**Round robot vacuum cleaner with mist humidifier**

**Who and why**
- Households with hard floors want daily dust removed and a little moisture in the air, from one small machine.
- We supply an appliance brand that reviews its suppliers every year. It wants bought parts from standard series with several makers, and no room mapping.
- Volume: 100,000 a year.

**What it does**
- Sweeps, vacuums and wipes with a changeable cloth.
- Blows mist upward and lights the floor under its nose in blue.
- Frees itself from walls and furniture without help.

**Size and mass**
- Rigid body at most 310 mm across and 85 mm high. Soft parts may reach 30 mm further out.
- At most 900 g, empty of dust and water.

**Performance**
- Travel at 0.15 m/s or more.
- Swept width at least 200 mm.
- Air speed at the floor intake at least 3 m/s.
- Dust room at least 0.3 L; water at least 45 mL.

**Power**
- Rated 3.7 V and 3 W in the lightest mode, for 90 minutes.
- Charges within 6 hours from the brand's 5 V adapter, which has a 3.5 × 1.35 mm barrel plug.

**Use and care**
- Level indoor hard floors, 5 to 35 °C.
- Dust and water are handled from above, without tools.
- Cloth and sweeping parts change by hand. Users turn the robot over for this, so a full tank must not leak upside down.

**Standards**
- IEC 60335-2-2 for the appliance, IEC 62133-2 for the battery.

**Open**
- Processes and suppliers.

# The design

**What the floor asks**

I allow 800 g for the machine and 150 g for dust and water, so 0.95 kg rolls. Normal running must overcome rolling drag and a wet cloth. The hard case is a wall: the robot must turn away without knowing that it is there.

**1. One swivelling drive finds its own way out**

Two separately driven wheels would need two motors and gearboxes, a moving bumper, and switches to tell a controller about the wall. I use one two-wheeled turret under the nose, 84 mm ahead of centre, and two plain idlers 62 mm behind it.

An upright shaft drives the axle through equal mitre gears, so its torque also tries to swing the turret. Half the 32 mm track equals the 16 mm wheel radius, so one tyre takes the whole pull. With the weight over the centre:
- Load on the turret: 0.95 × 9.81 × 62/146 = 4.0 N, or about 2 N a tyre.
- At a friction of 0.8 the tyre skids at 0.8 × 1.98 × 16 = 25 mN·m.
- Running takes about 11 mN·m (an estimate), so the robot rolls straight where friction is above 11/(1.98 × 16) = 0.35. Dusty tiles have to be tried; if they give less, the tyres must grip better. Against a wall the torque rises past 25 and the turret swings until the wheels are free.

The turret turns endlessly, so no wire may enter it.

**2. One small motor for wheels and brushes**

A 130-size motor gives about 0.7 mN·m at 10,500 rpm. The train is 30/9 × 3 × 3 × 3 = 90 to 1. At 65 % efficiency that is 0.7 × 90 × 0.65 = 41 mN·m at 117 rpm. The speed is π × 0.032 × 117/60 = 0.2 m/s.

Two brushes at an estimated 5 mN·m and 151 rpm ask 2 × 5 × 151/117 = 13 mN·m at the output. Blocked, the drive needs 25 + 13 = 38 mN·m before belt losses. A floor with twice the grip needs 63. The controller stops the motor after one second above 93 mN·m.

The train's gears are moulded in module 0.5. Acetal runs on nylon in most of its meshes; the two equal step gears run acetal on acetal, and so do the mitre gears. Case and cover part on the motor's axis, and two dowels line up their bearings.

**3. Brushes that cover what the slot cannot**

The brushes stand 140 mm apart and reach 46 mm, so they sweep 140 + 2 × 46 = 232 mm. The 48 mm strip between them is covered by the 67 mm intake slot. Two meshing pulleys turn them opposite ways through round polyurethane belts, which slip if a brush jams. Each steel spindle runs in two acetal bushes at the ends of a tall tower. The hub snaps onto its hexagon.

**4. The fan lies under the dust box**

A fan above the filter gives the shortest air path, but it and its wires would have to come off each time the box is emptied. I put it flat under the rear half. Its motor's can starts 18.7 mm above the floor and the scroll's cover ends at 46.1 mm. The outlet duct passes over the cell to the rear grille.

The box is therefore deep in front and shallow behind, with 0.36 L under the filter. Air rises through a chimney, passes up through the felt and goes down a round port over the fan.

The 56 mm impeller turns at about 8,800 rpm. I expect 2.4 L/s, still to be tested. The slot's lower mouth is about 6.2 cm², which gives 0.0024/0.00062 = 3.9 m/s.

**5. Mist without a water column**

A transducer under water needs a steady depth, which a moving, emptying tank does not give. A sprung 8 mm cotton wick feeds a 16 mm piezo mesh disc instead. It draws 0.45 A. A bayonet bezel squeezes the disc's silicone seal and frees disc and wick after a 28° turn.

The filler lies in a dish under the lid, so a spill drains back. The tank breathes through a 3 mm hole in its top, under a vent membrane that repels water and oil. In a bare 0.9 mm hole the water's surface would hold only 4 × 0.072/0.0009 = 320 Pa, against up to 550 Pa while the robot is being turned over. The vent is glued to the ABS top, because common adhesives hardly hold on the silicone plug.

**6. A cloth that only trails**

A plate pressing the cloth down with 2 N would add about 1.3 N of drag to 0.5 N of rolling. One tyre can pull only 0.8 × 2 = 1.6 N. So the cloth hangs by its front edge and wipes with its own weight, 0.3 N when wet.

**7. One cell and plugs that cannot do harm**

3 W for 1.5 h is 4.5 Wh, or 1.2 Ah at 3.7 V. A cell of just 1.2 Ah would fall short as soon as it aged, so I take 2 Ah. Three nickel-metal hydride AA cells would do, at about 80 g. One protected 18650 cell weighs 47 g.

In the lightest mode the drive takes 0.4 A, which leaves 0.4 A for a pulsed fan and the rest. A rocker under the base cuts every load. Both motors and both floor lamps share one plug and pin-out, so swapping them is harmless. The rocker's plug is larger and the mist disc's smaller.

Long leads lie in slotted combs on the floor, outside a fence at the dust box's front right corner. The top shell's two leads are tied to it, clear of the belts, with slack for opening.

**Making 100,000 a year**

- **Housings, tank, inlet, scroll:** injection-moulded ABS. Walls are mostly 1.5 to 2 mm, with 1° of draft on most faces. The top shell needs one slide, for the charging hole.
- **Dust box, cover, grid, brush hubs:** moulded polypropylene, which bends well at the snap hooks.
- **Gears, wheels, bushes, gearbox, turret:** moulded acetal or nylon.
- **Shafts, axle, pins, spindles:** cold-headed steel wire.
- **Tyres:** moulded TPE. **Scraper:** extruded TPE, cut to length.
- **Disc seal and filler plug:** pressed silicone.
- **Foam seals, filter, cloth:** die-cut sheet.
- **Tank:** cup and top, welded on a raised edge of the rim; the vent is glued on afterwards.
- **Bought:** motors of sizes 130 and 300, cell, switches, belts, mesh disc, wick, tank vent, connectors, screws.

**Assembly, from the base up**

1. Load the gearbox from above, close it and screw it over the turret's well.
2. From below, fit the turret, press on its mitre gear against the shaft's backed top end, then add axle and cap.
3. Snap in the idlers. Fit scraper, inlet, rocker and lamps.
4. Fit bushes, spindles, pulleys and belts, then fan, main board and cell.
5. Build button, tank and nozzle into the top shell. Place the grille, plug in, lower the shell and drive six screws from below.
6. Drop in the dust box, close the lid, push on the brushes and hang the cloth.

For service the lid lifts off, then the box. Brushes pull off by hand, and the cell lies behind a door with two screws.

**Check against the brief**

- **Body 310 × 85 mm:** met, 277 × 77 mm. Bristles reach about 22 mm further, of the 30 allowed.
- **900 g:** not shown yet. The 800 g is my allowance; the masses of all pieces, wires and board parts must be added up before release.
- **0.15 m/s:** met by calculation at 3.7 V, 0.2 m/s. At 3.0 V and the same torque the motor loses 13,000 × 0.7/3.7 = 2,460 rpm, which leaves just under 0.15 m/s, so the controller must end the run at a higher voltage.
- **Swept width 200 mm:** met, 232 mm.
- **Air speed 3 m/s:** to be tested; 3.9 expected at full fan power. The lightest mode pulses the fan, so the buyer must say whether the limit holds there too.
- **Dust 0.3 L:** not met in use. The room under the filter is 0.36 L, but only about 0.22 L lies below the chimney's mouth; loose dust above it can fall back. A light flap must shut the mouth when the fan stops; its cost in air speed has to be tested, and whether it still shuts with 0.3 L in the box.
- **Water 45 mL:** met, about 55 mL.
- **3.7 V, 3 W, 90 minutes:** to be tested. A new cell gives 2/0.8 = 2.5 h, and one that has aged to 60 % still gives 1.2/0.8 = 1.5 h. With everything on, a new cell lasts 2/1.45 = 1.4 h.
- **Charge in 6 h with the given plug:** to be tested. At 0.25 A the cell would take 2/0.25 = 8 h, so the charger is set to 0.5 A: 2/0.5 = 4 h, which leaves time for the slow last part. Whether the brand's adapter gives 0.5 A must be checked.
- **Frees itself:** to be tested on several floors.
- **No leak upside down:** to be tested. While the robot is being turned over, the tank's far corner can stand 56 mm above the vent, which is 1000 × 9.81 × 0.056 = 550 Pa. The membrane lets air in, and common grades hold over 10 kPa. Detergent and lime may still spoil it.
- **Emptying and filling from above, brushes and cloth by hand:** met for dust, filling, brushes and cloth. The lid comes free at about 7 N, a brush at about 8 N, and the cloth hangs on hook-and-loop tape. Left-over water is unsolved: the tank is screwed in and needs a way to be emptied from above.
- **Blue floor light:** open. Two lamp boards lie behind clear lenses, but their blue LEDs aren't in the model; they must still shine as the cell runs down.
- **Mist upward:** to be tested.
- **No room mapping:** met, none is needed.
- **Standard bought parts:** met for drive motor, cell, switches and connectors, missed for the fan's motor. That is a standard size, but with a high-speed winding and a knurled shaft. A catalogue motor with a plain shaft must replace it and still turn the impeller at 8,800 rpm on 3.7 V. Most of size 300 are slower, so it may have to be a longer one, for which there is some room below; air speed and current have to be tested. For belts, mesh disc and vent, several makers must still be found.
- **5 to 35 °C and both standards:** to be tested.
- **100,000 a year:** the processes suit it; not costed.

**Stairs and what is still missing**

There are no drop sensors, so stairs must be barred. A fall could hurt someone, so sensors round the base's edge must stop the drive in time; the stopping distance has to be tested.

The model that follows still lacks these sensors, the flap, the catalogue fan motor, the blue LEDs and a way to empty the tank from above. All of them hold up its release.

Weak points to settle before release:
- The idlers have no springs, and the brush hubs run 2.5 mm above the floor, so door strips may stop it. I must ask the buyer how high these are; hubs and inlet may have to rise.
- The turret's bearing has no seal against hair and must get one.
- The cloth wipes lightly; if 0.3 N leaves dirt behind, it must be heavier.

design.py (build123d, millimetres) builds the pieces and their assembly, and ends with product, the parts list, where each made piece names the folder of its shop programs. Its other words: bodies: what moves as one, the first standing still; joins: how the copies of a body hold; joints: a tree, each at 0 in the pose drawn; after: joints that move first; holds_by: the pair that keeps a setting, or hand, or load; stops: copies that meet at the end of a range; couples: gears, screws, belts and cables; followers: pushed along until they touch; rolls: how it runs on the floor; cables: drawn only; order: each copy with the way it comes from, and how far; show: about six seconds of the product at work; comes_out: pulls right out; along: threaded on before the wire is fixed; pushed: stays until it is moved on; in_place: wound, tied or threaded where it sits; limbs: a latch, tab or flap that bends as part of its piece; yearly: how many are made in a year; spec: the ratings, loads, sizes and flows of such a product; turn: leaves its place by turning; drives: what moves each axis; tools: tool points with their payload. Part 1 of 3:

FILE: design.py
"""Round floor-cleaning robot with a mist nozzle. Its nose points to -x, its left side to -y."""

import functools
import math
from collections import namedtuple

from build123d import *


# ---- Mouldings and screws
DRAFT = 1  # degrees
FINE_DRAFT = 0.6  # on cores, posts and journals
SHUT_DRAFT = 3  # where the halves of a mould shut on each other
WALL = 1.5  # of the small mouldings
BOSS_D, PILOT_D, CLEAR_D = 5.8, 2, 2.9  # for tapping screws 2.6
SMALL_BOSS_D, SMALL_PILOT_D, SMALL_CLEAR_D = 5, 1.75, 2.5  # for tapping screws 2.2
BOSS_H = 9.5
PRESS = 0.08  # interference of moulded hubs on their knurled shafts
MOTOR_PRESS = 0.04  # on a motor's shaft
PLAY, CLOSE_PLAY = 0.2, 0.15  # of moulded plain bearings, and of those that keep gears in mesh
FLOOR_BLEND, ROOT_BLEND = 2, 0.5  # outside the floors of cups, and inside corners
CORNER_BLEND = 0.7  # inside, where two walls meet; outside it is one wall more
LEAD = 0.3  # chamfer on shafts and at the mouths of holes
PCB_T, PAD_HOLE_D, TAB_HOLE_D = 1.6, 0.8, 1.8  # for wires and the charging socket

# ---- Top shell
BODY_R, BODY_H = 138.5, 77
SKIRT_Z = 22  # lower edge of the side band
BAND_LEAN = 2.4
DECK_Z = 74.5
SHELL_WALL = 2
FRONT_RIM = [(130, BODY_H, 4), (126, 75, 6), (121, DECK_Z)]  # radius, height and blend, from the crest inward
REAR_RIM = [(130, 75.8, 1.5), (127.5, DECK_Z)]
RIM_FALL, RIM_EDGE = 0.4, 1.8  # the rim falls outward to a rounded edge
GROOVE_X, GROOVE_W, GROOVE_DEEP, GROOVE_EDGE = 5, 5.5, 3, 1.2  # parts the front band from the rear one
SCOOP_X, SCOOP_R, SCOOP_EDGE = 82.5, 25, 0.8  # finger recess behind the lid
SCOOP_Z, SCOOP_BLEND = 62, 7  # leaves 10 under the lid's edge
LEDGE_Z, LEDGE_BLEND = 70, 0.4  # floor of the lid's recess; its blend stays inside the lid's gap
COLLAR_Z = 55  # lower edge of the dust box's guide
GRIP_X, GRIP, GRIP_BLEND = -12, (26, 174, 10), 5  # finger pockets, which reach 15 beyond the dust box's ears
RELIEF = (134.6, 16, 1.5)  # ways for the catches of the box's cover
SHELL_SCREW_R, SHELL_SCREW_ANGLES = 123, (40, 110, 166)  # on each side
SHELL_BOSS_Z, NEST_D, NEST_H = 62.5, 5.9, 2  # each boss stands in a nest on its post
PILOT_TOP = 73  # the pilot holes end under the deck
JACK_HOLE_D = 9  # takes the grip of a 3.5 x 1.35 barrel plug

# ---- Lid
LID = (161, 177, 41)  # length, width, corner radius
LID_AT = (11, 0)
LID_GAP = 0.5
LID_T, LID_SKIRT, LID_NOTCH_W = 1.8, 1.3, 30
LID_TABS_X, LID_TAB_Y = (-40, 60), 79  # snap tabs, to their outer faces
LID_TAB_W, LID_TAB_T, LID_BARB, LID_TAB_PLAY = 8, 1.1, 0.8, 0.3  # they bend by 0.8 %
LID_RETURN = 40  # degrees of the barbs to the pull: the four hold 17 N, and 7 N at the recess frees the rear pair
LID_SOCKET, LID_SOCKET_Z = (9, 2.8, 0.4), 59
LID_RIB, LID_RIBS_Y = (120, 1.1, 0.5), (-50, 0, 50)  # hold the dust box down

# ---- Start button
BUTTON_AT = (-97.5, 0)
BUTTON = (20.6, 35.6, 9.3)
BUTTON_TOP = 76
BUTTON_DOT_X, BUTTON_DOT_D = 7, 1.3  # window of the charging lamp
RING_W = 1.1  # the lit rim
BUTTON_WALL, BUTTON_EAR = 1.3, 2
END_EAR_X, END_EAR_W = 2.9, 2.8  # pressed at one end, the cap pivots on the ears of the other; a lamp shines between them
RING_Z, RING_FLANGE = 71.1, 1.9
RING_LEGS = [(x, y) for x in (-6, 6) for y in (-18.5, 18.5)]  # stand on the board
BUTTON_PLAY, BUTTON_OVERTRAVEL = 0.2, 0.2  # above the switch and past its click
BUTTON_STOPS = [(0, -4.8), (0, 4.8)]  # meet the board beside the switch, after its click
BUTTON_PCB = [(-9, -29, 8), (9, -29, 8), (9, 20, 8), (2, 35, 2), (-9, 35, 2)]  # its corners keep clear of the belts
BUTTON_PCB_Z = 63
BUTTON_SCREWS = [(0, -25), (0, 25)]
BUTTON_PADS = [(x, 32) for x in (-7, -4.8, -2.6, -0.4)]  # for the lead
TACT_W, TACT_BODY, TACT_H, TACT_D, TACT_TRAVEL = 6, 3.5, 5, 3.5, 0.25  # tactile switch 6 x 6 x 5
TACT_SPAN, TACT_LEGS = 9, 4.5  # over and between its terminals

# ---- Mist nozzle and tank
NOZZLE_AT = (-2.5, -104)
BEZEL_D, BEZEL_HOLE, BEZEL_TOP = 25, 10, 74.9
BEZEL_FOOT, BEZEL_WALL, DRUM_D = 64.8, 1.3, 22  # its skirt goes over a drum on the tank
BAYONET_PIN, BAYONET_R, BAYONET_Z = (3, 1.8), 12.3, 68  # two pins on the drum
BAYONET_TURN = 28  # degrees anticlockwise under a thumb free the bezel; the spring then lifts disc and wick
DISC_D, DISC_T, DISC_RING_D, DISC_Z = 16, 0.7, 7.5, 71.05  # 16 mm mesh atomiser
SEAL_D, SEAL_BORE, SEAL_H, SEAL_SQUEEZE, SEAL_GRIP = 19, 11, 4.2, 0.35, 0.5  # squeeze at each face (20 %) and in its seat
BEAD_R, BEAD_W, BEAD_H = 6.8, 0.6, 0.45  # only a bead on each face is squeezed, with about 14 N
MIST_LEAD_W, BEZEL_NOTCH_W = 3, 10.2  # notches for the disc's leads
TANK, TANK_CORNER = [(-30, -121.5), (48, -121.5), (48, -71.5), (5, -71.5), (5, -90.5), (-30, -90.5)], 8  # 55 mL
TANK_FLOOR, TANK_RIM = 40.5, 62
WELD_H, WELD_TIP, WELD_FLANK = 0.4, 0.2, 37  # energy director on the rim, drawn before it melts down
TANK_SCREWS = [(-34.5, -100), (52.5, -100)]
TANK_LUG, TANK_RIB, TANK_RIB_H = (12, 15, 3), (16, 1.1, 0.4), 2.5  # 30 N on the bezel gives 10 MPa in them
WICK_D, WICK_TUBE_Z = 8, 44.5
SUMP_D, SUMP_Z = 8.6, 36  # seat of the wick's spring
SPRING_D, SPRING_WIRE, SPRING_L, SPRING_FREE = 7.5, 0.4, 6, 10
FILL_AT, FILL_D, PLUG_TAB_Z = (22, -79.5), 7, 0.8  # under the lid
DISH, DISH_Z = (28, 15, 7), 67.5  # catches a spill, drains into the filler, and shows when the tank is full
FILLER_SEAL_D, FILLER_SEAL_T = 16, 3  # closed-cell foam between dish and tank, squeezed to 2
BREATHER_AT, BREATHER_D = (22, -104), 3  # lets air in through the tank's top
TANK_VENT_D, TANK_VENT_T = 8, 0.3  # membrane over the breather, which holds 10 kPa against 550 Pa of water

# ---- Base
BASE_Z, BASE_WALL = 7, 1.6  # underside
BASE_FLAT_R, BASE_BLEND = 126, 8
BASE_RIM_R, BASE_RIM_Z = 135.3, 21.8
BASE_LIP = 2.5  # enters the shell with 1.1 of play all round
SILL_R, SILL_W = 136.2, 60  # the lip widens under the grille
COUNTERBORE_D = 7.8  # of the shell's screws
POST_CORE_D = 3.8  # tall posts are cored from below
RIB_ANGLES = (20, 58, 76, 100, 122, 176)  # gussets of the rim on each side
VENT, VENTS = (7, 3.5, 0.8), [(116, y) for y in (-15, -5, 5, 15)]
BOX_RESTS = [(-8, -52), (-8, 52)]
BAY_PLAY = 0.6  # round the dust box
FENCE_T, FENCE_Z, FENCE_FROM = 1.7, 40, (16, 26)  # keeps the leads out of the box's bay; x and y of its two ends
ROCKER_AT, ROCKER_POCKET, ROCKER_Z = (-4, 106), (22, 17, 2), 12.5
ROCKER_CUT, ROCKER_EXTRA = (13.5, 8.5), 0.2  # panel cut-out of a 15 x 10.5 rocker switch, longer in a thick panel
ROCKER_RIM, ROCKER_DEEP, ROCKER_TILT, ROCKER_TABS, ROCKER_TAB_L = 1.5, 10.5, 11, (0, 5), 6
CELL_X, CELL_Z, CELL_D, CELL_L = 95, 18.5, 18.6, 68  # protected 18650 pack
CHUTE, CHUTE_Y, CHUTE_Z = (10, 15, 1), 37.5, 22  # the cell's plug comes out through this and the door
CELL_PLUG_AT, CELL_PLUG_Z, SOCKET_TAIL = (CELL_X, 41), 25, 5
DOOR, DOOR_BOSS_Z = (26, 109, 5), 18
DOOR_SCREWS = [(CELL_X, -50.5), (CELL_X, 50.5)]
LAMPS = [(-63.5, -47), (-63.5, 47)]  # floor lamps
LENS, LENS_FLANGE = (6, 18, 2), 1.6
LAMP_PCB, LAMP_PCB_X = (16, 35, 2), 2
LAMP_SCREWS, LAMP_PADS = [(0, -14), (0, 14)], [(7.5, -1.5), (7.5, 1.5)]
LOW_BOSS_Z = 14  # seats of the inlet and the lamp boards
MOP, MOP_FRONT, MOP_T = (66, 176, 10), -25, 2  # hangs by its front edge and trails, so it takes no weight off the wheels
MOP_X, DRAPE_R, DRAPE_ANGLE = 3, 16, 16  # from here it droops, and wipes with its own weight, 0.3 N when wet
PATCH_W, PATCH_T, PATCHES = 25, 1.5, [(-10.5, -62), (-10.5, 62)]  # hook-and-loop tape, 3 thick when mated

# ---- Wheels and turret
WHEEL_D, WHEEL_W, RIM_D, RIM_RIDGE = 32, 8.6, 26, 0.6
TYRE_W = 7  # rim and tyre are narrower than the hub, so that only the hub meets the sides of an idler's pocket
TYRE_STRETCH = 0.7  # its bore is this much under the rim
TREADS, TREAD_W, TREAD_DEEP = 20, 1.3, 0.7
AXLE_D, MITRE_SHAFT_D = 3, 3.5  # the mitre gears' seats are larger, so they pass the other knurls untouched
AXLE_COLLAR_D, AXLE_COLLAR_W = 4.6, 1  # the mitre gear is pressed up to it
TRACK = 32  # of the driven wheels
IDLERS = [(62, -78), (62, 78)]
IDLER_POCKET = (37, 10.8, 1)
IDLER_PIN_D, IDLER_PIN_L = 2.7, 26
CLIP_Y, CLIP_W, CLIP_T, CLIP_GAP, CLIP_MOUTH = 9.7, 3, 1, 2.1, 3.4  # spring fingers under the pin
TURRET_X = -84
WELL_D, WELL_Z = 58, 33
TURRET_ROOM, TURRET_WALL, TURRET_ROOM_H = (18.6, 18.6, 1.5), 1.8, 9.2
TURRET_SCREWS, TURRET_DOWELS = [(-15.5, 0), (15.5, 0)], [(-15.5, 7), (15.5, -7)]
TURRET_FLANGE, CAP_D, DOWEL_D = (39, 22.2, 3), 50, 2
SPIGOT_D, SLEEVE_D = 8.5, 12.5  # the turret's plain bearing, good for 70 N at the tyres
THRUST_D = 10.6  # the sleeve narrows to this where it carries the nose
MITRE_TEETH, MITRE_TOE, MITRE_HEEL, MITRE_BACK, MITRE_HUB_D = 18, 4.8, 7.2, 9, 11  # from the apex
MITRE_GROOVE, MITRE_GROOVE_Z = (6.2, 8.6), 6.6  # cores out the hub

# ---- Gearbox, about the turret's axis: 30/9 x 36/12 x 36/12 x 36/12 = 90 to 1
MODULE, PRESSURE, BACKLASH, SHIFT = 0.5, 20, 0.05, 0.3  # backlash on each gear
MOTOR_TEETH, CROWN_TEETH, PINION_TEETH, WHEEL_TEETH, PULLEY_TEETH = 9, 30, 12, 36, 24
PINION_W, GEAR_W, GEAR_RISE, HUB_D = 3.3, 2.5, 3.1, 4.2  # rise from stage to stage
CROWN_R, CROWN_T, CROWN_FACE, CROWN_TOOTH_H = 8.7, 1.2, (7.3, 8.5), 1
WEB_D, OUTPUT_W, OUTPUT_HUB_D, PULLEY_GEAR_W = 13.4, 2.8, 7, 3
TRAIN_ANGLES = (-30, -135, 165)  # from the output to the third, second and first shaft
SHAFT_D, GEAR_SHAFT_L, PULLEY_SHAFT_L = 2, 17, 25
OUTPUT_SHAFT_L = 36  # runs in case and cover, and stands out on top, where an anvil backs it while the mitre gear goes on
OUTPUT_BOSS_D, OUTPUT_BOSS_Z = 6, 50.5  # its bearing in the cover
CASE, CASE_AT = (40.6, 36.6, 4), (0.3, -7.8)  # inside
COVER_Z = 54.4  # the cover's ceiling over the gears
CASE_SCREWS = [(-24.6, -6, 0), (25.2, -4, 180), (0, 15.1, -90)]  # x, y and the way to the wall
COVER_SCREWS = [(-25.8, -36, 0), (6.4, -36, 180), (13, 16.3, -90)]
COVER_DOWELS, COVER_DOWEL_H, DOWEL_PLAY = [(-24.6, 4, 0), (25.2, -18, 180)], 2.5, 0.1  # line up the bearings
MOTOR_D, MOTOR_FLATS, MOTOR_L, MOTOR_BOSS, MOTOR_SHAFT_L, MOTOR_TAB_X = 20.1, 15.1, 25, 6.1, 9, 6.6  # size 130
MOTOR_OFF, MOTOR_PINION_W = 14.7, 5  # its front face from the first shaft
MOTOR_HEADROOM = 0.4  # over the can's flat, so that its rear edge clears the cover's rounded corner

# ---- Side brushes
BRUSHES = [(-91, -70), (-91, 70)]  # symmetric about the nose
BRUSH_R, TUFTS = 46, 6
BRUSH_TURNS = (10, 12)
TUFT_D, TUFT_SPREAD, LOCK_R = 2.5, 2.6, (0.38, 0.58)  # root, the fan of the tips, and a lock of filaments at root and tip
TUFT_ROOT, TUFT_GRIP, TUFT_ROOM = (7, 6.6), 0.2, 0.2  # radius and height of the hole's floor, the squeeze, and the room under the root
DROOP = 15  # degrees; free tips reach 3.5 below the floor, which bends them up with 0.04 N a brush
HUB_GROOVE, HUB_GROOVE_DEEP = (16.4, 18.8), 0.4  # ring in the hub's underside
BRUSH_HUB_D, BRUSH_HUB_Z, BRUSH_HUB_TOP = 25, 2.5, 9
RECESS_D, RECESS_Z = 33, 13.5
HEX_AF, HEX_Z, HEX_H, SPINDLE_L = 5.5, 8, 3, 57.8  # the spindle's head; its pulley is pressed on flush
CATCH_W, CATCH_T, CATCH_BARB = 2.4, 1.5, 0.4  # the hub's tapered spring fingers, which hold about 8 N
BELT_D, BELT_Z, SMALL_PULLEY_D, LARGE_PULLEY_D, PULLEY_W = 1.5, 61.8, 9.5, 22, 4  # at the cord's middle
PULLEY_HUB_D, PULLEY_HUB_H, PULLEY_SPOKES = 6.4, 6, 4  # of the large pulley
TOWER_D, BUSH_D, BUSH_L, BUSH_FLANGE_D, BUSH_FLANGE_T, BUSH_RIBS = 10.3, 6, 4, 8, 1, 8  # a bush at each end of a tower
STUD_D = 5.2  # carries the free pulley

# ---- Air path
INLET_X, INLET = -38, (10, 67, 4.9)  # clear opening
INLET_Z, INLET_PLATE, INLET_PLATE_X = 3, (31, 80, 5), -32.5
INLET_SCREWS = [(-21, y) for y in (-32, 0, 32)]
SCRAPER_X, SCRAPER, SCRAPER_HEAD_W, SCRAPER_Z = -28, (1.3, 80, 0.3), 5, 0.3
INLET_REST, INLET_REST_X = (1.4, 60, 0.4), -46.8  # rib under the front of its plate
FOAM_T, FOAM_FITTED, FOAM_W = 4, 2.7, 4.5  # soft open-cell foam, squeezed by 32 %
BOX, BOX_AT = (129, 136, 12), (11.5, 0)  # 0.36 L under the filter
BOX_WALL, BOX_STEP, BOX_RIM, BOX_BACK_X = 1.4, 2.6, 70, 3
CHIMNEY_Z, PORT_D, PORT_TOP_D = 54, 31, 26  # the chimney's mouth stands above both floors
BOX_EAR, COVER_TAB = (12, 143, 2), (137, 16, 2)  # lifting ears, and the cover's thumb tabs
HOOK_W, HOOK_T, HOOK_GAP, HOOK_BARB, HOOK_LAND = 10, 1.2, 0.7, 0.6, 0.4  # the cover's catches hold 5 N each under the box's step
FILTER_Z, FILTER_T, GRID_T, GRID_BAR, GRID_CELLS = 63.5, 1.5, 1.8, 1.8, 6
FAN_X = 42
SCROLL_Z, SCROLL_TOP = 31, 44
TONGUE_R, VOLUTE_R = 31, (35, 39)  # from the fan's axis: behind, ahead and at the outlet
DUCT_W, DUCT_END_R = 62, 133
FAN_SCREWS = [(-20, 37.5, -57), (-20, -34, 62), (28, 43, -90), (24, -28.5, 132)]  # x, y and the way to the wall
CUP_D, CUP_BORE, SCROLL_LIP = 8.4, 5.7, 1.1  # the scroll's lugs fit over their posts, and its cover's lip into it
INTAKE_D, INTAKE_LAND, GUARD_SPOKES = 30, 0.6, 7
IMPELLER_D, IMPELLER_Z, BLADES, BLADE_ROOT_R, BLADE_SWEEP, BLADE_T = 56, 34.9, 9, 12, 48, 1.3
IMPELLER_HUB_D, IMPELLER_NOSE = 5.6, 1.6
FAN_MOTOR_D, FAN_MOTOR_L, FAN_MOTOR_BOSS, FAN_SHAFT_L = 24.4, 12.3, 6, 8  # size 300
FAN_MOTOR_SCREWS = [(-8.5, 0), (8.5, 0)]  # M2 in the motor's face
GRILLE_W, GRILLE_TOP, GRILLE_FLANGE = 72, 54, 4
GRILLE_SLOT, GRILLE_PITCH, GRILLE_ROWS = (2.4, 6), 5, (30, 38, 46)

# ---- Main board, with JST sockets
MAIN_AT, MAIN_Z = (3, 101), 38
MAIN_PCB = (70, 38, 2)
MAIN_SCREWS = [(-28, -3), (15, -6), (31, 11)]
JACK_X, JACK_FRONT, JACK_AXIS, JACK_L = 23, 30, 3.6, 10.8  # barrel socket 3.5 x 1.35
JACK_TABS = [(0, 0), (0, -5), (3.3, -2.5)]  # its centre, sleeve and switch terminals
WIRE_D, WIRE_BEND, PLUG_LOOP = 1.2, 4.5, 6
Series = namedtuple("Series", "name pitch ends depth offset height mated pin hole wire")  # ends: the housing's length beyond its row of pins
PH = Series("PH", 2, 3.9, 4.5, -0.55, 6, 8, 0.5, 0.75, WIRE_D)  # JST PH
XH = Series("XH", 2.5, 4.9, 5.75, -0.53, 7, 9.8, 0.64, 1, WIRE_D)  # JST XH: the rocker's plug is too large for a load's socket
ZH = Series("ZH", 1.5, 3, 3.5, -0.45, 4.5, 5.6, 0.5, 0.73, 1.1)  # JST ZH: the mist socket is too small for any other plug
SOCKET_Y = -14.5
SOCKETS = {"drive": (-30, 2, PH), "left lamp": (-22.5, 2, PH), "right lamp": (-15, 2, PH), "button": (-5.5, 4, PH),
           "switch": (4.5, 2, XH), "mist": (12, 2, ZH), "fan": (19, 2, PH), "cell": (27.5, 3, PH)}  # x, poles and series
LOOM_Y, LOOM_Z = 76, 11  # the long leads run on the floor, 5 below the dust box
LANES = {"drive": (71.8, -56.1, -49.4), "left lamp": (74, -58.1, -51.6), "right lamp": (76.2,)}  # y beside the bay, x ahead of it and past the turret
COMB_T, COMB_SLOT, COMB_END = 1.2, 1.1, 2.2  # slotted ribs that grip the leads
SIDE_COMB_X, END_COMB_Y = -38, -58
MIST_LANE, MIST_LANE_Z = [(113, 30), (113, -30)], 69.5  # combs that lead the disc's wires round the finger recess
RISER_TOP = 66.7  # the two leads of the top shell rise to its underside
BUTTON_RISER, MIST_RISER = (-63, 46), (80, 72)  # each is tied to a blade there
TIE_BLADE, TIE_BLADE_Z, TIE_Z = (7.4, 1.5, 0.4), 55, 59
TIE_W, TIE_T, TIE_HEAD = 2.5, 1, (5, 3.6, 4.7)  # cable tie 2.5 x 100


def polar(radius, angle, centre=(0, 0)):
    return centre[0] + radius * math.cos(math.radians(angle)), centre[1] + radius * math.sin(math.radians(angle))


def about(centre, places):
    return [(centre[0] + place[0], centre[1] + place[1]) for place in places]


def place(at, z=0, turn=0):
    return Location((*at[:2], z), (0, 0, turn))


def slope(height, angle=DRAFT):
    return height * math.tan(math.radians(angle))


def band_r(z):
    return BODY_R - slope(z - SKIRT_Z, BAND_LEAN)


# ---- Sizes that follow from those above
ORIGIN = [(0, 0)]
DECK_UNDER = DECK_Z - SHELL_WALL
FLOOR_Z = BASE_Z + BASE_WALL
AXLE_Z, AXLE_L = WHEEL_D / 2, TRACK + WHEEL_W
TURRET_AT, FAN_AT = (TURRET_X, 0), (FAN_X, 0)
SHELL_SCREWS = [polar(SHELL_SCREW_R, side * angle) for angle in SHELL_SCREW_ANGLES for side in (-1, 1)]
CENTRES = MODULE * (PINION_TEETH + WHEEL_TEETH) / 2
THIRD_AT = polar(CENTRES, TRAIN_ANGLES[0])
SECOND_AT = polar(CENTRES, TRAIN_ANGLES[1], THIRD_AT)
FIRST_AT = polar(CENTRES, TRAIN_ANGLES[2], SECOND_AT)
STUD_AT = polar(MODULE * PULLEY_TEETH, 90, THIRD_AT)
CASE_Z = WELL_Z + BASE_WALL
THIRD_Z = CASE_Z + WALL + 0.5
SECOND_Z, FIRST_Z = THIRD_Z + GEAR_RISE, THIRD_Z + 2 * GEAR_RISE
PULLEY_SHAFT_Z, OUTPUT_SHAFT_Z = CASE_Z + 0.3, AXLE_Z + MITRE_TOE
STEP_GEAR_H = PINION_W + GEAR_W + 0.5
CROWN_H = PINION_W + CROWN_T + CROWN_TOOTH_H
CROWN_DROP = MODULE * (MOTOR_TEETH / 2 + 1.3 + SHIFT)  # from the motor's axis to the crown's root
SPLIT_Z = FIRST_Z + PINION_W + CROWN_T + CROWN_DROP  # the gearbox parts on the motor's axis
MOTOR_AT = (FIRST_AT[0], FIRST_AT[1] - MOTOR_OFF)
PULLEY_Z = COVER_Z + WALL + 0.5
TOWER_TOP = BELT_Z - PULLEY_W / 2 - 0.1 - BUSH_FLANGE_T
LOW_SEAT_Z = RECESS_Z + BUSH_FLANGE_T + BUSH_L + 0.2
BOX_Z = LOW_BOSS_Z + WALL + FOAM_FITTED
BOX_REAR_Z = SCROLL_TOP + WALL + INTAKE_LAND + FOAM_FITTED
FILTER_INSET, FILTER_HOLE_D = BOX_WALL, PORT_TOP_D + 2 * BOX_WALL - 0.3  # its edges bear on the box, so no air passes it by
GRID_TOP = FILTER_Z + FILTER_T + GRID_T
SEAT_Z = DISC_Z + DISC_T / 2 - SEAL_H / 2 + SEAL_SQUEEZE
BUTTON_PCB_TOP, MAIN_TOP = BUTTON_PCB_Z + PCB_T, MAIN_Z + PCB_T
CLIP_TOP = AXLE_Z - math.sqrt(IDLER_PIN_D**2 - CLIP_GAP**2) / 2 - 0.05
MOP_Z = BASE_Z - 2 * PATCH_T - MOP_T
DRAPE_STRAIGHT = (MOP_Z - (2 * DRAPE_R + MOP_T) * (1 - math.cos(math.radians(DRAPE_ANGLE)))) / math.sin(math.radians(DRAPE_ANGLE))
HOOK_X, HOOK_Z = BOX[0] / 2 - slope(BOX_RIM - FILTER_Z + BOX_WALL), FILTER_Z - BOX_WALL - BOX_RIM  # the edge of the box's step, from its cover
HOOK_CREST = HOOK_Z - HOOK_BARB - 0.05
DISH_AT = (FILL_AT[0] + (DISH[0] - DISH[1]) / 2, FILL_AT[1])
BELT_SPAN = math.dist(about(TURRET_AT, [THIRD_AT])[0], BRUSHES[0])
TIES = [(BUTTON_RISER, -90), (MIST_RISER, 0)]  # place and turn
UP = (Align.CENTER, Align.CENTER, Align.MIN)
DOWN = (Align.CENTER, Align.CENTER, Align.MAX)


# ---- Features that many pieces share
def rounded(size, at=(0, 0), grow=0):
    """Sketch of a rectangle (length, width, corner radius), offset outward by grow."""
    with BuildSketch() as outline:
        with Locations(at):
            RectangleRounded(size[0] + 2 * grow, size[1] + 2 * grow, max(size[2] + grow, 0.3))
    return outline.sketch


def oblong(length, width, at=(0, 0)):
    """Sketch of a rectangle with square corners."""
    with BuildSketch() as outline:
        with Locations(at):
            Rectangle(length, width)
    return outline.sketch


def lug(x, y, way, width=BOSS_D):
    """Sketch of a screw's lug that runs from its hole towards a wall."""
    with BuildSketch() as outline:
        with Locations(polar(2, way, (x, y))):
            SlotCenterToCenter(4, width, rotation=way)
    return outline.sketch


def ribbed_boss(x, y, way):
    """Sketch of a tall boss that a rib ties to a wall."""
    with BuildSketch() as outline:
        with Locations((x, y)):
            Circle(BOSS_D / 2)
        with Locations(polar(BOSS_D / 2, way, (x, y))):
            Rectangle(BOSS_D, WALL, rotation=way)
    return outline.sketch


def polygon(points, plane=Plane.XY):
    """Sketch of a polygon; a third number rounds that corner."""
    with BuildSketch(plane) as outline:
        Polygon(*[point[:2] for point in points], align=None)
        for point in points:
            if any(point[2:]):
                fillet(outline.vertices().sort_by_distance((*point[:2], 0))[0], point[2])
    return outline.sketch


def drafted(outline, root, tip, draft=DRAFT, mode=Mode.ADD):
    """Extrudes a sketch from the height root, where it has its full size, to the height tip."""
    solid = extrude(outline, abs(tip - root), dir=(0, 0, 1), taper=draft, mode=Mode.PRIVATE)
    add((solid if tip > root else solid.mirror(Plane.XY)).moved(Pos(0, 0, root)), mode=mode)


def dished(outline, mouth, floor, blend):
    """Sinks a pocket with a blended floor."""
    with BuildPart(mode=Mode.PRIVATE) as pocket:
        drafted(outline, mouth, floor)
        fillet(pocket.edges().group_by(Axis.Z)[0], blend)
    add(pocket.part, mode=Mode.SUBTRACT)


def turned(profile, places=ORIGIN, mode=Mode.ADD):
    """Revolves a profile of (radius, height) about an upright axis at each place."""
    solid = revolve(polygon(profile, Plane.XZ), Axis.Z, mode=Mode.PRIVATE)
    with Locations(*places):
        add(solid, mode=mode)


def pegs(places, d, root, tip, draft=DRAFT, mode=Mode.ADD, blend=0):
    """Round posts or cores that are d across at the height root; blend rounds the edge of the tip."""
    turned([(0, root), (d / 2, root), (d / 2 - slope(abs(tip - root), draft), tip, blend), (0, tip)], places, mode)


def holes(places, d, mouth, end, lead=0, mode=Mode.SUBTRACT):
    """Plain holes from the height mouth, where they may have a lead-in, to the height end."""
    entry = [(d / 2 + lead, mouth), (d / 2, mouth + math.copysign(lead, end - mouth))] if lead else [(d / 2, mouth)]
    turned([(0, mouth), *entry, (d / 2, end), (0, end)], places, mode)


def cored(places, d, mouth, end, mode=Mode.SUBTRACT, blend=0):
    """Deep holes with a lead-in, which narrow to d at the height end."""
    r = d / 2 + slope(abs(end - mouth) - LEAD, FINE_DRAFT)
    turned([(0, mouth), (r + LEAD, mouth), (r, mouth + math.copysign(LEAD, end - mouth)), (d / 2, end, blend), (0, end)], places, mode)


def ring(inner_d, outer_d, low, high, places=ORIGIN, mode=Mode.ADD):
    turned([(inner_d / 2, low), (outer_d / 2, low), (outer_d / 2, high), (inner_d / 2, high)], places, mode)


def level(edges, z):
    """Those of the edges that lie flat at the height z."""
    return edges.filter_by(lambda edge: all(abs((edge @ t).Z - z) < 0.01 for t in (0, 0.5, 1)))


def arch(half, x, centre_z, foot_z, draft=DRAFT):
    """Sketch across y of a round-topped slot whose sides spread downward."""
    spread = half + slope(centre_z - foot_z, draft)
    with BuildSketch(Plane.XZ) as outline:
        with BuildLine():
            Polyline((x - half, centre_z), (x - spread, foot_z), (x + spread, foot_z), (x + half, centre_z))
            ThreePointArc((x + half, centre_z), (x, centre_z + half), (x - half, centre_z))
        make_face()
    return outline.sketch


def comb(lanes, root, z):
    """A rib across x, from the height root, with a slot at each y for a pair of wires that stands on edge at the height z."""
    half = math.copysign((PH.pitch + WIRE_D) / 2, z - root)
    tip = z + 1.5 * half
    with BuildPart(mode=Mode.PRIVATE) as rib:
        drafted(rounded((COMB_T, max(lanes) - min(lanes) + 2 * COMB_END, 0.3), (0, (max(lanes) + min(lanes)) / 2)), root, tip, FINE_DRAFT)
        for y in lanes:
            drafted(rounded((3 * COMB_T, COMB_SLOT, 0.3), (0, y)), tip, z - half, FINE_DRAFT, Mode.SUBTRACT)
    return rib.part


# ---- Top shell and lid
def shell_drum(rim, inset):
    """The shell's round form with one of its two rims."""
    foot, edge = SKIRT_Z - inset, rim[0][1] - RIM_FALL
    top = [(r, z - inset, *blend) for r, z, *blend in rim]
    with BuildPart() as drum:
        turned([(0, foot), (band_r(foot) - inset, foot), (band_r(edge) - inset, edge - inset, RIM_EDGE - inset / 2), *top, (0, DECK_Z - inset)])
    return drum.part


def shell_grooves(inset):
    """The two grooves that run up the band and through the rim."""
    low, high, far = SKIRT_Z - 5, BODY_H + 5, BODY_R + 5
    half = lambda z: GROOVE_W / 2 + slope(z - SKIRT_Z) + inset
    floor = lambda z: band_r(z) - GROOVE_DEEP - inset
    deck, inner = DECK_Z - inset, FRONT_RIM[-1][0] - 2
    with BuildPart() as grooves:
        extrude(polygon([(floor(low), low), (far, low), (far, high), (inner, high), (inner, deck), (floor(deck), deck)], Plane.YZ), far, both=True)
        mirror(about=Plane.XZ)
        sides = [(GROOVE_X + way * half(z), z) for way, z in ((-1, low), (1, low), (1, high), (-1, high))]
        extrude(polygon(sides, Plane.XZ), far, both=True, mode=Mode.INTERSECT)
    return grooves.part


def groove_edges(way):
    """What the blends take off the grooves' front edges, where way is -1, or off their rear edges."""
    with BuildPart(mode=Mode.PRIVATE) as waste:
        for z in (SKIRT_Z - 1, BODY_H + 1):
            x = GROOVE_X + way * (GROOVE_W / 2 + slope(z - SKIRT_Z))
            with BuildSketch(Plane.XY.offset(z)):
                with Locations((x, math.sqrt(band_r(z)**2 - x**2))):
                    Rectangle(1.9 * GROOVE_EDGE, 1.9 * GROOVE_EDGE)
                    with Locations((0.96 * way * GROOVE_EDGE, -0.96 * GROOVE_EDGE)):
                        Circle(GROOVE_EDGE, mode=Mode.SUBTRACT)
        loft(ruled=True)
        mirror(about=Plane.XZ)
    return waste.part


def lid_tabs(y):
    return [(x, side * y) for x in LID_TABS_X for side in (-1, 1)]


@functools.cache
def shell_body(inset):
    """The shell's skin as a solid, or the room that lies inset inside it."""
    through = 0 if inset else 1
    with BuildPart() as body:
        add(shell_drum(FRONT_RIM, inset).split(Plane.YZ.offset(GROOVE_X), Keep.BOTTOM))
        add(shell_drum(REAR_RIM, inset).split(Plane.YZ.offset(GROOVE_X), Keep.TOP))
        add(shell_grooves(inset), mode=Mode.SUBTRACT)
        dished(rounded(LID, LID_AT, LID_GAP + inset), DECK_Z + 1, LEDGE_Z - inset, LEDGE_BLEND + inset / 2)
        turned([(0, SCOOP_Z - inset), (SCOOP_R + inset - 1, SCOOP_Z - inset, SCOOP_BLEND + inset), (SCOOP_R + inset, DECK_Z + 1), (0, DECK_Z + 1)],
               [(SCOOP_X, 0)], Mode.SUBTRACT)
        dished(rounded(GRIP, (GRIP_X, 0), inset), LEDGE_Z + 1, COLLAR_Z + SHELL_WALL - inset, GRIP_BLEND + inset)
        for outline in (rounded(BOX, BOX_AT, BAY_PLAY + inset), rounded(RELIEF, BOX_AT, inset)):
            drafted(outline, LEDGE_Z + 1, COLLAR_Z - through, mode=Mode.SUBTRACT)
        for at in lid_tabs(LID_TAB_Y + LID_TAB_PLAY - LID_SOCKET[1] / 2):
            drafted(rounded(LID_SOCKET, at, inset), LEDGE_Z + 0.5, LID_SOCKET_Z - through, FINE_DRAFT, Mode.SUBTRACT)
        if inset == SHELL_WALL:  # blends where the recess meets the deck, and where pockets and collar meet its floor
            deck = body.faces().filter_by_position(Axis.Z, DECK_UNDER - 0.01, DECK_UNDER + 0.01).sort_by(SortBy.AREA)[-1]
            fillet(deck.inner_wires().edges(), ROOT_BLEND)
            floor = rounded(LID, LID_AT, LID_GAP).moved(Pos(0, 0, LEDGE_Z - inset)).face()
            fillet(level(body.edges(), LEDGE_Z - inset).filter_by(lambda edge: floor.is_inside(edge @ 0.5)), CORNER_BLEND)
        dished(rounded(DISH, DISH_AT, inset), LEDGE_Z + 1, DISH_Z - inset, ROOT_BLEND + inset)
    return body.part


def grille_outline(grow, foot):
    """Sketch across x of the exhaust opening."""
    half, top = GRILLE_W / 2 + grow, GRILLE_TOP + grow
    spread = half + slope(top - foot)
    return polygon([(-spread, foot), (spread, foot), (half, top, 5 + grow), (-half, top, 5 + grow)], Plane.YZ.offset(SHELL_SCREW_R))


def jack_hole(mode=Mode.SUBTRACT):
    with Locations(Location((MAIN_AT[0] + JACK_X, BODY_R - 12, MAIN_TOP + JACK_AXIS), (-90, 0, 0))):
        Cone(JACK_HOLE_D / 2 - 0.2, JACK_HOLE_D / 2 + 0.8, 50, align=UP, mode=mode)


def tie_blade():
    """The blade that stands behind a row of upright wires."""
    with BuildPart(mode=Mode.PRIVATE) as blade:
        drafted(rounded(TIE_BLADE, (0, (WIRE_D + TIE_BLADE[1]) / 2)), LEDGE_Z - SHELL_WALL, TIE_BLADE_Z, FINE_DRAFT)
    return blade.part


def make_top_shell():
    large, small = (BOSS_D, PILOT_D), (SMALL_BOSS_D, SMALL_PILOT_D)
    bosses = [(SHELL_SCREWS, SHELL_BOSS_Z, *large), (about(BUTTON_AT, BUTTON_SCREWS), BUTTON_PCB_TOP, *small), (TANK_SCREWS, TANK_RIM + WALL, *small),
              (BRUSHES, BELT_Z - PULLEY_W / 2 + PULLEY_HUB_H + 0.4, *large)]  # the last pair backs the spindles when a brush is pushed on
    with BuildPart() as shell:
        add(shell_body(0))
        fillet(shell.edges().filter_by(GeomType.CIRCLE).sort_by_distance((SCOOP_X + SCOOP_R, 0, DECK_Z))[0], SCOOP_EDGE)
        add([groove_edges(-1), groove_edges(1)], mode=Mode.SUBTRACT)
        add(shell_body(SHELL_WALL), mode=Mode.SUBTRACT)
        for places, z, boss_d, pilot_d in bosses:
            pegs(places, boss_d + 0.2, DECK_Z - 0.5, z)
            cored(places, pilot_d, z, PILOT_TOP)
        add([tie_blade().moved(place(at, 0, turn)) for at, turn in TIES])
        add([comb([0], DECK_UNDER, MIST_LANE_Z).moved(place(at, 0, 90)) for at in MIST_LANE])
        drafted(rounded(BUTTON, BUTTON_AT, PLAY + RING_W + 0.15), DECK_UNDER - 0.5, DECK_Z + 1, 0, Mode.SUBTRACT)
        holes([NOZZLE_AT], BEZEL_D + 0.5, DECK_UNDER - ROOT_BLEND, DECK_Z + 1)
        holes([FILL_AT], FILL_D + 2 * WALL + 0.5, DISH_Z - SHELL_WALL, DISH_Z)
        extrude(grille_outline(0, SKIRT_Z - 1), 20, dir=(1, 0, 0), mode=Mode.SUBTRACT)
        jack_hole()
    return shell.part


def make_lid():
    under, face, catch = DECK_Z - LID_T, LID_TAB_Y, LID_SOCKET_Z - 0.1
    back, root = face - LID_TAB_T, face + LID_BARB + 0.1
    crest = catch + 0.2 - LID_BARB / math.tan(math.radians(LID_RETURN))
    tab = [(back - 0.15, under + 0.5), (back, crest - 2.3), (face - 0.2, crest - 2.3), (face + LID_BARB, crest - 0.4),
           (face + LID_BARB, crest), (face, catch + 0.2), (face, LEDGE_Z), (root, LEDGE_Z), (root, under + 0.5)]
    with BuildPart() as lid:
        drafted(rounded(LID), LEDGE_Z, DECK_Z)
        fillet(lid.edges().group_by(Axis.Z)[-1], 0.6)
        drafted(rounded(LID, grow=-LID_SKIRT), LEDGE_Z, under, mode=Mode.SUBTRACT)
        fillet(lid.faces().filter_by(Axis.Z).sort_by(Axis.Z)[-2].edges(), ROOT_BLEND)
        with Locations((LID[0] / 2, 0, under)):
            Box(6, LID_NOTCH_W, 5, align=DOWN, mode=Mode.SUBTRACT)  # a fingertip goes under the edge here
        for y in LID_RIBS_Y:
            drafted(rounded(LID_RIB, (0, y)), under, BOX_RIM + BOX_WALL + 0.05)
        with BuildPart(mode=Mode.PRIVATE) as catches:
            extrude(polygon(tab, Plane.YZ), LID_TAB_W / 2, both=True)
            drafted(rounded((LID_TAB_W, 6, 0.3), (0, face)), under + 0.5, crest - 3, mode=Mode.INTERSECT)
            mirror(about=Plane.XZ)
        with Locations(*[(x - LID_AT[0], 0) for x in LID_TABS_X]):
            add(catches.part)
    return lid.part


def band_solid(inset):
    with BuildPart() as band:
        turned([(0, 0), (band_r(0) - inset, 0), (band_r(BODY_H) - inset, BODY_H), (0, BODY_H)])
    return band.part


def make_grille():
    back = SHELL_WALL + 0.1
    with BuildPart() as flange:
        extrude(grille_outline(GRILLE_FLANGE, BASE_RIM_Z + BASE_LIP + 0.1), 20, dir=(1, 0, 0))
        add(band_solid(back), mode=Mode.INTERSECT)
        add(band_solid(back + 1.1), mode=Mode.SUBTRACT)
    with BuildPart() as grille:
        extrude(grille_outline(-0.2, SKIRT_Z), 20, dir=(1, 0, 0))
        add(band_solid(0.3), mode=Mode.INTERSECT)
        add(band_solid(back), mode=Mode.SUBTRACT)
        add(flange.part)
        with BuildSketch(Plane.YZ.offset(SHELL_SCREW_R)):
            for row, z in enumerate(GRILLE_ROWS):
                with Locations((0, z)):
                    with GridLocations(GRILLE_PITCH, 0, 12 + row % 2, 1):
                        SlotOverall(GRILLE_SLOT[1], GRILLE_SLOT[0], rotation=90)
        extrude(amount=20, mode=Mode.SUBTRACT)
    return grille.part


# ---- Start button
def make_button():
    foot = BUTTON_PCB_TOP + TACT_H
    with BuildPart() as button:
        drafted(rounded(BUTTON), foot, BUTTON_TOP, FINE_DRAFT)
        fillet(button.edges().group_by(Axis.Z)[-1], 1)
        end_ears = [rounded((END_EAR_W, BUTTON[1] + 2 * BUTTON_EAR, 0.8), (x, 0)) for x in (-END_EAR_X, END_EAR_X)]
        for ears in (rounded((BUTTON[0] + 2 * BUTTON_EAR, 12, 1)), *end_ears):
            drafted(ears, foot, RING_Z - BUTTON_PLAY, 0)  # under the light ring
        drafted(rounded(BUTTON, grow=-BUTTON_WALL), foot, BUTTON_TOP - BUTTON_WALL, mode=Mode.SUBTRACT)
        fillet(button.faces().filter_by(Axis.Z).sort_by(Axis.Z)[-2].edges(), ROOT_BLEND)
        pegs(ORIGIN, 2.6, BUTTON_TOP - BUTTON_WALL, foot)  # presses the switch
        pegs(BUTTON_STOPS, 2.2, BUTTON_TOP - BUTTON_WALL, BUTTON_PCB_TOP + TACT_TRAVEL + BUTTON_OVERTRAVEL)
        holes([(BUTTON_DOT_X, 0)], BUTTON_DOT_D, BUTTON_TOP, BUTTON_TOP - BUTTON_WALL)
    return button.part


def make_light_ring():
    with BuildPart() as light:
        drafted(rounded(BUTTON, grow=PLAY + RING_W + RING_FLANGE), RING_Z, DECK_UNDER, 0)
        drafted(rounded(BUTTON, grow=PLAY + RING_W), DECK_UNDER, DECK_Z + 0.2, 0)
        drafted(rounded(BUTTON, grow=PLAY), RING_Z, DECK_Z + 0.2, FINE_DRAFT, Mode.SUBTRACT)
        pegs(RING_LEGS, 2, RING_Z, BUTTON_PCB_TOP)
    return light.part


def make_tact_body():
    side, span = TACT_W / 2, TACT_SPAN / 2
    leg = [(side - 0.3, 1), (side - 0.3, 1.3), (side + 0.7, 1.3), (side + 0.7, 0.3), (span, 0.3), (span, 0), (side + 0.4, 0), (side + 0.4, 1)]
    with BuildPart() as legs:
        extrude(polygon(leg, Plane.XZ), 0.35, both=True)
        mirror(about=Plane.YZ)
    with BuildPart() as body:
        Box(TACT_W, TACT_W, TACT_BODY - 0.4, align=UP)
        Box(TACT_W - 0.3, TACT_W - 0.3, TACT_BODY, align=UP)  # the steel cover
        with GridLocations(0.76 * TACT_W, 0.76 * TACT_W, 2, 2):
            Cylinder(0.07 * TACT_W, TACT_BODY + 0.2, align=UP)  # the pegs that rivet it on
        holes(ORIGIN, TACT_D + 0.2, TACT_BODY, TACT_BODY - 1.3)
        with GridLocations(0, TACT_LEGS, 1, 2):
            add(legs.part)
    return body.part


def make_tact_plunger():
    with BuildPart() as plunger:
        pegs(ORIGIN, TACT_D, TACT_BODY - 0.8, TACT_H, 0)
        chamfer(plunger.edges().group_by(Axis.Z)[-1], 0.15)
    return plunger.part


# ---- Mist unit, about the nozzle's axis
def bezel_room(mode=Mode.SUBTRACT):
    cored(ORIGIN, BEZEL_D - 2 * BEZEL_WALL, BEZEL_FOOT, SEAT_Z + SEAL_H - 2 * SEAL_SQUEEZE, mode, CORNER_BLEND)


def bezel_notch(mode=Mode.SUBTRACT):
    """The gap in the skirt through which the disc's leads pass, all through the bezel's turn."""
    notch = oblong(BEZEL_D / 2, BEZEL_NOTCH_W, (BEZEL_D / 2, 0)).rotate(Axis.Z, -BAYONET_TURN / 2)
    drafted(notch, BEZEL_FOOT, DECK_UNDER, SHUT_DRAFT, mode)


def bayonet_slot():
    """The slot for the pin on +y: a way in, a ramp that squeezes the seal, and a level land."""
    half, top = BAYONET_PIN[0] / 2 + PLAY, BAYONET_Z + BAYONET_PIN[1] + 2 * PLAY
    entry = (DRUM_D + BEZEL_D) / 4 * math.sin(math.radians(BAYONET_TURN))
    near, far = entry - half - 0.1, entry + half + 0.1
    outline = [(-half, BAYONET_Z), (half, BAYONET_Z), (near, BAYONET_Z - 2 * SEAL_SQUEEZE), (near, BEZEL_FOOT), (far, BEZEL_FOOT), (far, top), (-half, top)]
    return extrude(polygon(outline, Plane.XZ), 2 * BEZEL_D, dir=(0, 1, 0), mode=Mode.PRIVATE)


def make_nozzle_bezel():
    r = BEZEL_D / 2
    with BuildPart() as bezel:
        turned([(0, BEZEL_FOOT), (r + slope(BEZEL_TOP - BEZEL_FOOT, FINE_DRAFT), BEZEL_FOOT), (r, BEZEL_TOP, 0.4), (0, BEZEL_TOP)])
        bezel_room()
        holes(ORIGIN, BEZEL_HOLE, BEZEL_TOP, DECK_UNDER, 0.5)
        bezel_notch()
        slot = bayonet_slot()
        with PolarLocations(0, 2):
            add(slot, mode=Mode.SUBTRACT)
    return bezel.part


def make_disc_seal():
    bore, rim, outer = SEAL_BORE / 2, DISC_D / 2, SEAL_D / 2
    face, crest, root = SEAL_H / 2 - BEAD_H, SEAL_H / 2, BEAD_W / 2 + BEAD_H / 2
    upper = [(rim, DISC_T / 2), (bore, DISC_T / 2), (bore, face), (BEAD_R - root, face), (BEAD_R - BEAD_W / 2, crest),
             (BEAD_R + BEAD_W / 2, crest), (BEAD_R + root, face), (outer, face, 0.4)]
    with BuildPart() as seal:
        turned(mirrored(upper), [(0, 0, DISC_Z + DISC_T / 2)])
        with Locations((rim - 1.5, 0, DISC_Z)):
            Box(outer, MIST_LEAD_W, SEAL_H, align=(Align.MIN, Align.CENTER, Align.MIN), mode=Mode.SUBTRACT)
    return seal.part


def make_mist_disc():
    with BuildPart() as disc:
        pegs(ORIGIN, DISC_D, 0, DISC_T, 0)
        holes(ORIGIN, DISC_RING_D, DISC_T, 0.2)  # the mesh lies inside the ceramic ring
        pegs(ORIGIN, 3.5, 0.2, 0.5, 70)
    return disc.part


def from_nozzle(at):
    return at[0] - NOZZLE_AT[0], at[1] - NOZZLE_AT[1]


def tank_outline(grow=0):
    """Sketch of the tank, which steps back round the finger pocket, offset outward by grow."""
    with BuildSketch() as outline:
        add(polygon([(*from_nozzle(at), TANK_CORNER) for at in TANK]))
        if grow:
            offset(amount=grow)
    return outline.sketch


def tank_body(inset):
    with BuildPart() as body:
        drafted(tank_outline(-inset), TANK_RIM - WELD_H, TANK_FLOOR + inset)
        fillet(body.edges().group_by(Axis.Z)[0], FLOOR_BLEND - inset)
        pegs(ORIGIN, SUMP_D + 2 * (WALL - inset), TANK_FLOOR + WALL, SUMP_Z - WALL + inset)
    return body.part


def make_tank():
    rim = TANK_RIM - WELD_H
    with BuildPart() as tank:
        add(tank_body(0))
        drafted(tank_outline((WELD_TIP - WALL) / 2 + slope(WELD_H, WELD_FLANK)), rim, TANK_RIM, WELD_FLANK)
        drafted(tank_outline(-(WELD_TIP + WALL) / 2), TANK_RIM, rim, WELD_FLANK, Mode.SUBTRACT)
        add(tank_body(WALL), mode=Mode.SUBTRACT)
    return tank.part


def make_tank_top():
    top, drum, tube, seat = TANK_RIM + WALL, DRUM_D / 2, WICK_D / 2 + 0.2, (SEAL_D - SEAL_GRIP) / 2
    fill, screws, stop = [from_nozzle(FILL_AT)], [from_nozzle(at) for at in TANK_SCREWS], BEZEL_FOOT - PLAY
    with BuildPart() as bayonet:
        ring(DRUM_D - WALL, 2 * BAYONET_R, BAYONET_Z, BAYONET_Z + BAYONET_PIN[1])
        Box(BAYONET_PIN[0], BEZEL_D, BODY_H, align=UP, mode=Mode.INTERSECT)
    with BuildPart() as cover:
        drafted(tank_outline(-WALL - 0.1), TANK_RIM, TANK_RIM - 2, 0)  # the lip that locates it for welding
        drafted(tank_outline(-WALL - 1.2), TANK_RIM, TANK_RIM - 2, 0, Mode.SUBTRACT)
        drafted(tank_outline(), TANK_RIM, top, 0)
        for (x, y), inward in zip(screws, (1, -1)):
            drafted(rounded(TANK_LUG, (x + inward * TANK_LUG[0] / 4, y)), TANK_RIM, top, 0)
            for side in (-1, 1):
                drafted(rounded(TANK_RIB, (x + inward * (TANK_RIB[0] / 2 - 2), y + side * TANK_LUG[1] / 3)), top, top + TANK_RIB_H)
        holes(screws, SMALL_CLEAR_D, TANK_RIM, top)
        holes([from_nozzle(BREATHER_AT)], BREATHER_D, TANK_RIM, top)
        turned([(0, top), (BEZEL_D / 2, top), (BEZEL_D / 2, stop), (drum, stop), (drum - 0.1, DISC_Z),
                (seat + LEAD, DISC_Z), (seat, DISC_Z - LEAD), (seat, SEAT_Z), (0, SEAT_Z)])
        add(bayonet.part)
        pegs(ORIGIN, 2 * (drum - WALL), TANK_RIM, SEAT_Z - WALL, mode=Mode.SUBTRACT)
        pegs(ORIGIN, 2 * (tube + WALL), SEAT_Z - WALL, WICK_TUBE_Z, FINE_DRAFT)
        pegs(ORIGIN, 2 * tube + 0.2, WICK_TUBE_Z, SEAT_Z, FINE_DRAFT, Mode.SUBTRACT)
        pegs(fill, FILL_D + 2 * WALL, top, DISH_Z)
        turned([(0, TANK_RIM), (FILL_D / 2 + 0.1, TANK_RIM), (FILL_D / 2, DISH_Z - 3), (FILL_D / 2, DISH_Z - 0.4),
                (FILL_D / 2 + 0.4, DISH_Z), (0, DISH_Z)], fill, Mode.SUBTRACT)
    return cover.part


def make_filler_seal():
    with BuildPart() as seal:
        ring(FILL_D + 2 * WALL, FILLER_SEAL_D, 0, FILLER_SEAL_T)
    return seal.part

def make_fill_plug():
    r = FILL_D / 2 + 0.25
    with BuildPart() as plug:
        turned([(0, 2), (5.5, 2, 0.6), (5.5, 0), (r, 0), (r, -3.5), (r - 0.7, -4.5), (2, -4.5), (2, 0), (0, 0)])
        drafted(rounded((9, 5, 2), (6, 0)), PLUG_TAB_Z, 2, 0)  # pull tab
    return plug.part


def make_tank_vent():
    with BuildPart() as vent:
        Cylinder(TANK_VENT_D / 2, TANK_VENT_T, align=UP)
    return vent.part


def make_wick():
    with BuildPart() as wick:
        Cylinder(WICK_D / 2, DISC_Z - SUMP_Z - SPRING_L, align=UP)
    return wick.part


def make_wick_spring():
    with BuildPart() as spring:
        ring(SPRING_D - 2 * SPRING_WIRE, SPRING_D, 0, SPRING_L)
    return spring.part


# ---- Base
def base_posts():
    """Places and heights of the tall posts under the fan and the main board."""
    return [(about(FAN_AT, FAN_SCREWS), SCROLL_TOP - WALL), (about(MAIN_AT, MAIN_SCREWS), MAIN_Z)]


def base_dish(inset):
    lean = math.atan2(BASE_RIM_Z - BASE_Z, BASE_RIM_R - BASE_FLAT_R)
    with BuildPart() as dish:
        turned([(0, BASE_Z + inset), (BASE_FLAT_R - inset * math.tan(lean / 2), BASE_Z + inset, BASE_BLEND - inset),
                (BASE_RIM_R - inset / math.sin(lean), BASE_RIM_Z), (0, BASE_RIM_Z)])
    return dish.part


def vault(size, at, centre_z, grow):
    """A pocket for a wheel or the cell, open below and round above."""
    with BuildPart() as pocket:
        drafted(rounded((size[0] + 8, *size[1:]), (0, 0), grow), BASE_Z, centre_z + size[0])
        extrude(arch(size[0] / 2 + grow, 0, centre_z, BASE_Z), size[1], both=True, mode=Mode.INTERSECT)
        ends = pocket.edges().filter_by(lambda edge: abs(edge.center().Y) > 1)
        fillet(ends - level(ends, BASE_Z), CORNER_BLEND + grow)
    return pocket.part.moved(Pos(*at))


@functools.cache
def base_pockets(grow):
    """All that is sunk into the base from below, offset outward by grow."""
    through, blend = 0 if grow else 1, CORNER_BLEND + grow
    with BuildPart() as rocker:
        drafted(rounded(ROCKER_POCKET, ROCKER_AT, grow), BASE_Z, ROCKER_Z + grow, 3)
        fillet(rocker.edges().group_by(Axis.Z)[-1], blend)
    with BuildPart() as pockets:
        pegs([TURRET_AT], WELL_D + 2 * grow, BASE_Z, WELL_Z + grow, blend=blend)
        pegs(BRUSHES, RECESS_D + 2 * grow, BASE_Z - through, RECESS_Z + grow, 3, blend=blend)
        pegs(SHELL_SCREWS, COUNTERBORE_D + 2 * grow, BASE_Z - through, SHELL_BOSS_Z - BASE_WALL + grow)
        for places, top in base_posts():
            pegs(places, POST_CORE_D + 2 * grow, BASE_Z, top - BOSS_H + grow, FINE_DRAFT)
        for at in IDLERS:
            add(vault(IDLER_POCKET, at, AXLE_Z, grow))
        add(vault((CELL_D + 0.4, CELL_L + 1.2, 1), (CELL_X, 0), CELL_Z, grow))
        drafted(rounded(CHUTE, (CELL_X, CHUTE_Y), grow), BASE_Z, CHUTE_Z + through)
        drafted(rounded(DOOR, (CELL_X, 0), 0.25 + grow), BASE_Z, BASE_Z + WALL + grow)
        add(rocker.part)
    return pockets.part


def pin_slots(mode=Mode.SUBTRACT):
    """The ways by which the idlers' pins go up between their spring fingers."""
    funnel = [(CLIP_MOUTH / 2, BASE_Z), (CLIP_MOUTH / 2, FLOOR_Z), (CLIP_GAP / 2 + slope(0.5, SHUT_DRAFT), CLIP_TOP - 0.5), (CLIP_GAP / 2, CLIP_TOP)]
    ways = [(polygon(funnel + [(-x, z) for x, z in funnel[::-1]], Plane.XZ), IDLER_PIN_L / 2 + 0.1, FLOOR_Z),
            (arch(IDLER_PIN_D / 2 + 0.02, 0, AXLE_Z, BASE_Z, SHUT_DRAFT), IDLER_POCKET[1] / 2 + BASE_WALL, AXLE_Z)]
    for section, half, z in ways:  # each reaches half to either side at the height z, and its ends lean in
        ends = [(half + slope(z - height, SHUT_DRAFT), height) for height in (0, WHEEL_D)]
        with BuildPart(mode=Mode.PRIVATE) as slot:
            extrude(section, IDLER_PIN_L, both=True)
            extrude(polygon(ends + [(-y, height) for y, height in ends[::-1]], Plane.YZ), CLIP_MOUTH, both=True, mode=Mode.INTERSECT)
        with Locations(*IDLERS):
            add(slot.part, mode=mode)


def pin_clips():
    """Spring fingers and end stops on both sides of an idler."""
    root, tip = CLIP_MOUTH / 2 + CLIP_T, CLIP_GAP / 2 + CLIP_T
    with BuildPart() as clips:
        extrude(polygon([(-root, FLOOR_Z), (root, FLOOR_Z), (tip, CLIP_TOP), (-tip, CLIP_TOP)], Plane.XZ), IDLER_PIN_L, both=True)
        drafted(rounded((8, CLIP_W, 0.3), (0, CLIP_Y)), FLOOR_Z, AXLE_Z, mode=Mode.INTERSECT)
        drafted(rounded((6, 1.5, 0.5), (0, IDLER_PIN_L / 2 + 0.95)), FLOOR_Z, AXLE_Z + 2)
        mirror(about=Plane.XZ)
    return clips.part


def base_ribs():
    """Gussets inside the rim, and the two ribs that back the grille."""
    inner = BASE_FLAT_R - 8
    with BuildPart() as gusset:
        drafted(rounded((22, 1.3, 0.4), (BASE_FLAT_R, 0)), FLOOR_Z - 0.5, BASE_RIM_Z, FINE_DRAFT)
        extrude(polygon([(inner, BASE_Z), (BODY_R, BASE_Z), (BODY_R, BASE_RIM_Z), (BASE_RIM_R - 5, BASE_RIM_Z)], Plane.XZ), 2, both=True, mode=Mode.INTERSECT)
        add(base_dish(BASE_WALL / 2), mode=Mode.INTERSECT)
    with BuildPart() as backing:
        drafted(rounded((12, 1.8, 0.5), (BASE_FLAT_R, GRILLE_W / 2 + 2)), FLOOR_Z - 0.5, GRILLE_TOP - 6, FINE_DRAFT)
        add(band_solid(SHELL_WALL + 1.3), mode=Mode.INTERSECT)
        with BuildPart(mode=Mode.INTERSECT):
            add(base_dish(BASE_WALL / 2))
            pegs(ORIGIN, 2 * BODY_R, BASE_RIM_Z, BODY_H, 0)
        mirror(about=Plane.XZ)
    return [gusset.part.rotate(Axis.Z, side * angle) for angle in RIB_ANGLES for side in (-1, 1)] + [backing.part]


def bay_fence():
    """The fence round the corner of the dust box's bay."""
    with BuildPart() as fence:
        drafted(rounded(BOX, BOX_AT, BAY_PLAY + FENCE_T), FLOOR_Z, FENCE_Z, FINE_DRAFT)
        drafted(rounded(BOX, BOX_AT, BAY_PLAY + slope(FENCE_Z - FLOOR_Z, FINE_DRAFT)), FENCE_Z, FLOOR_Z, FINE_DRAFT, Mode.SUBTRACT)
        drafted(rounded((BODY_R, BODY_R, 0.3), (FENCE_FROM[0] - BODY_R / 2, FENCE_FROM[1] + BODY_R / 2)), FLOOR_Z, FENCE_Z, mode=Mode.INTERSECT)
    return fence.part


def floor_combs():
    """The combs for the leads on the floor."""
    past_turret = [LANES[name][2] for name in ("drive", "left lamp")]
    return [comb([lane[0] for lane in LANES.values()], FLOOR_Z, LOOM_Z).moved(place((SIDE_COMB_X, 0))),
            comb(past_turret, FLOOR_Z, LOOM_Z).rotate(Axis.Z, -90), comb(past_turret[:1], FLOOR_Z, LOOM_Z).moved(place((0, END_COMB_Y), 0, -90))]
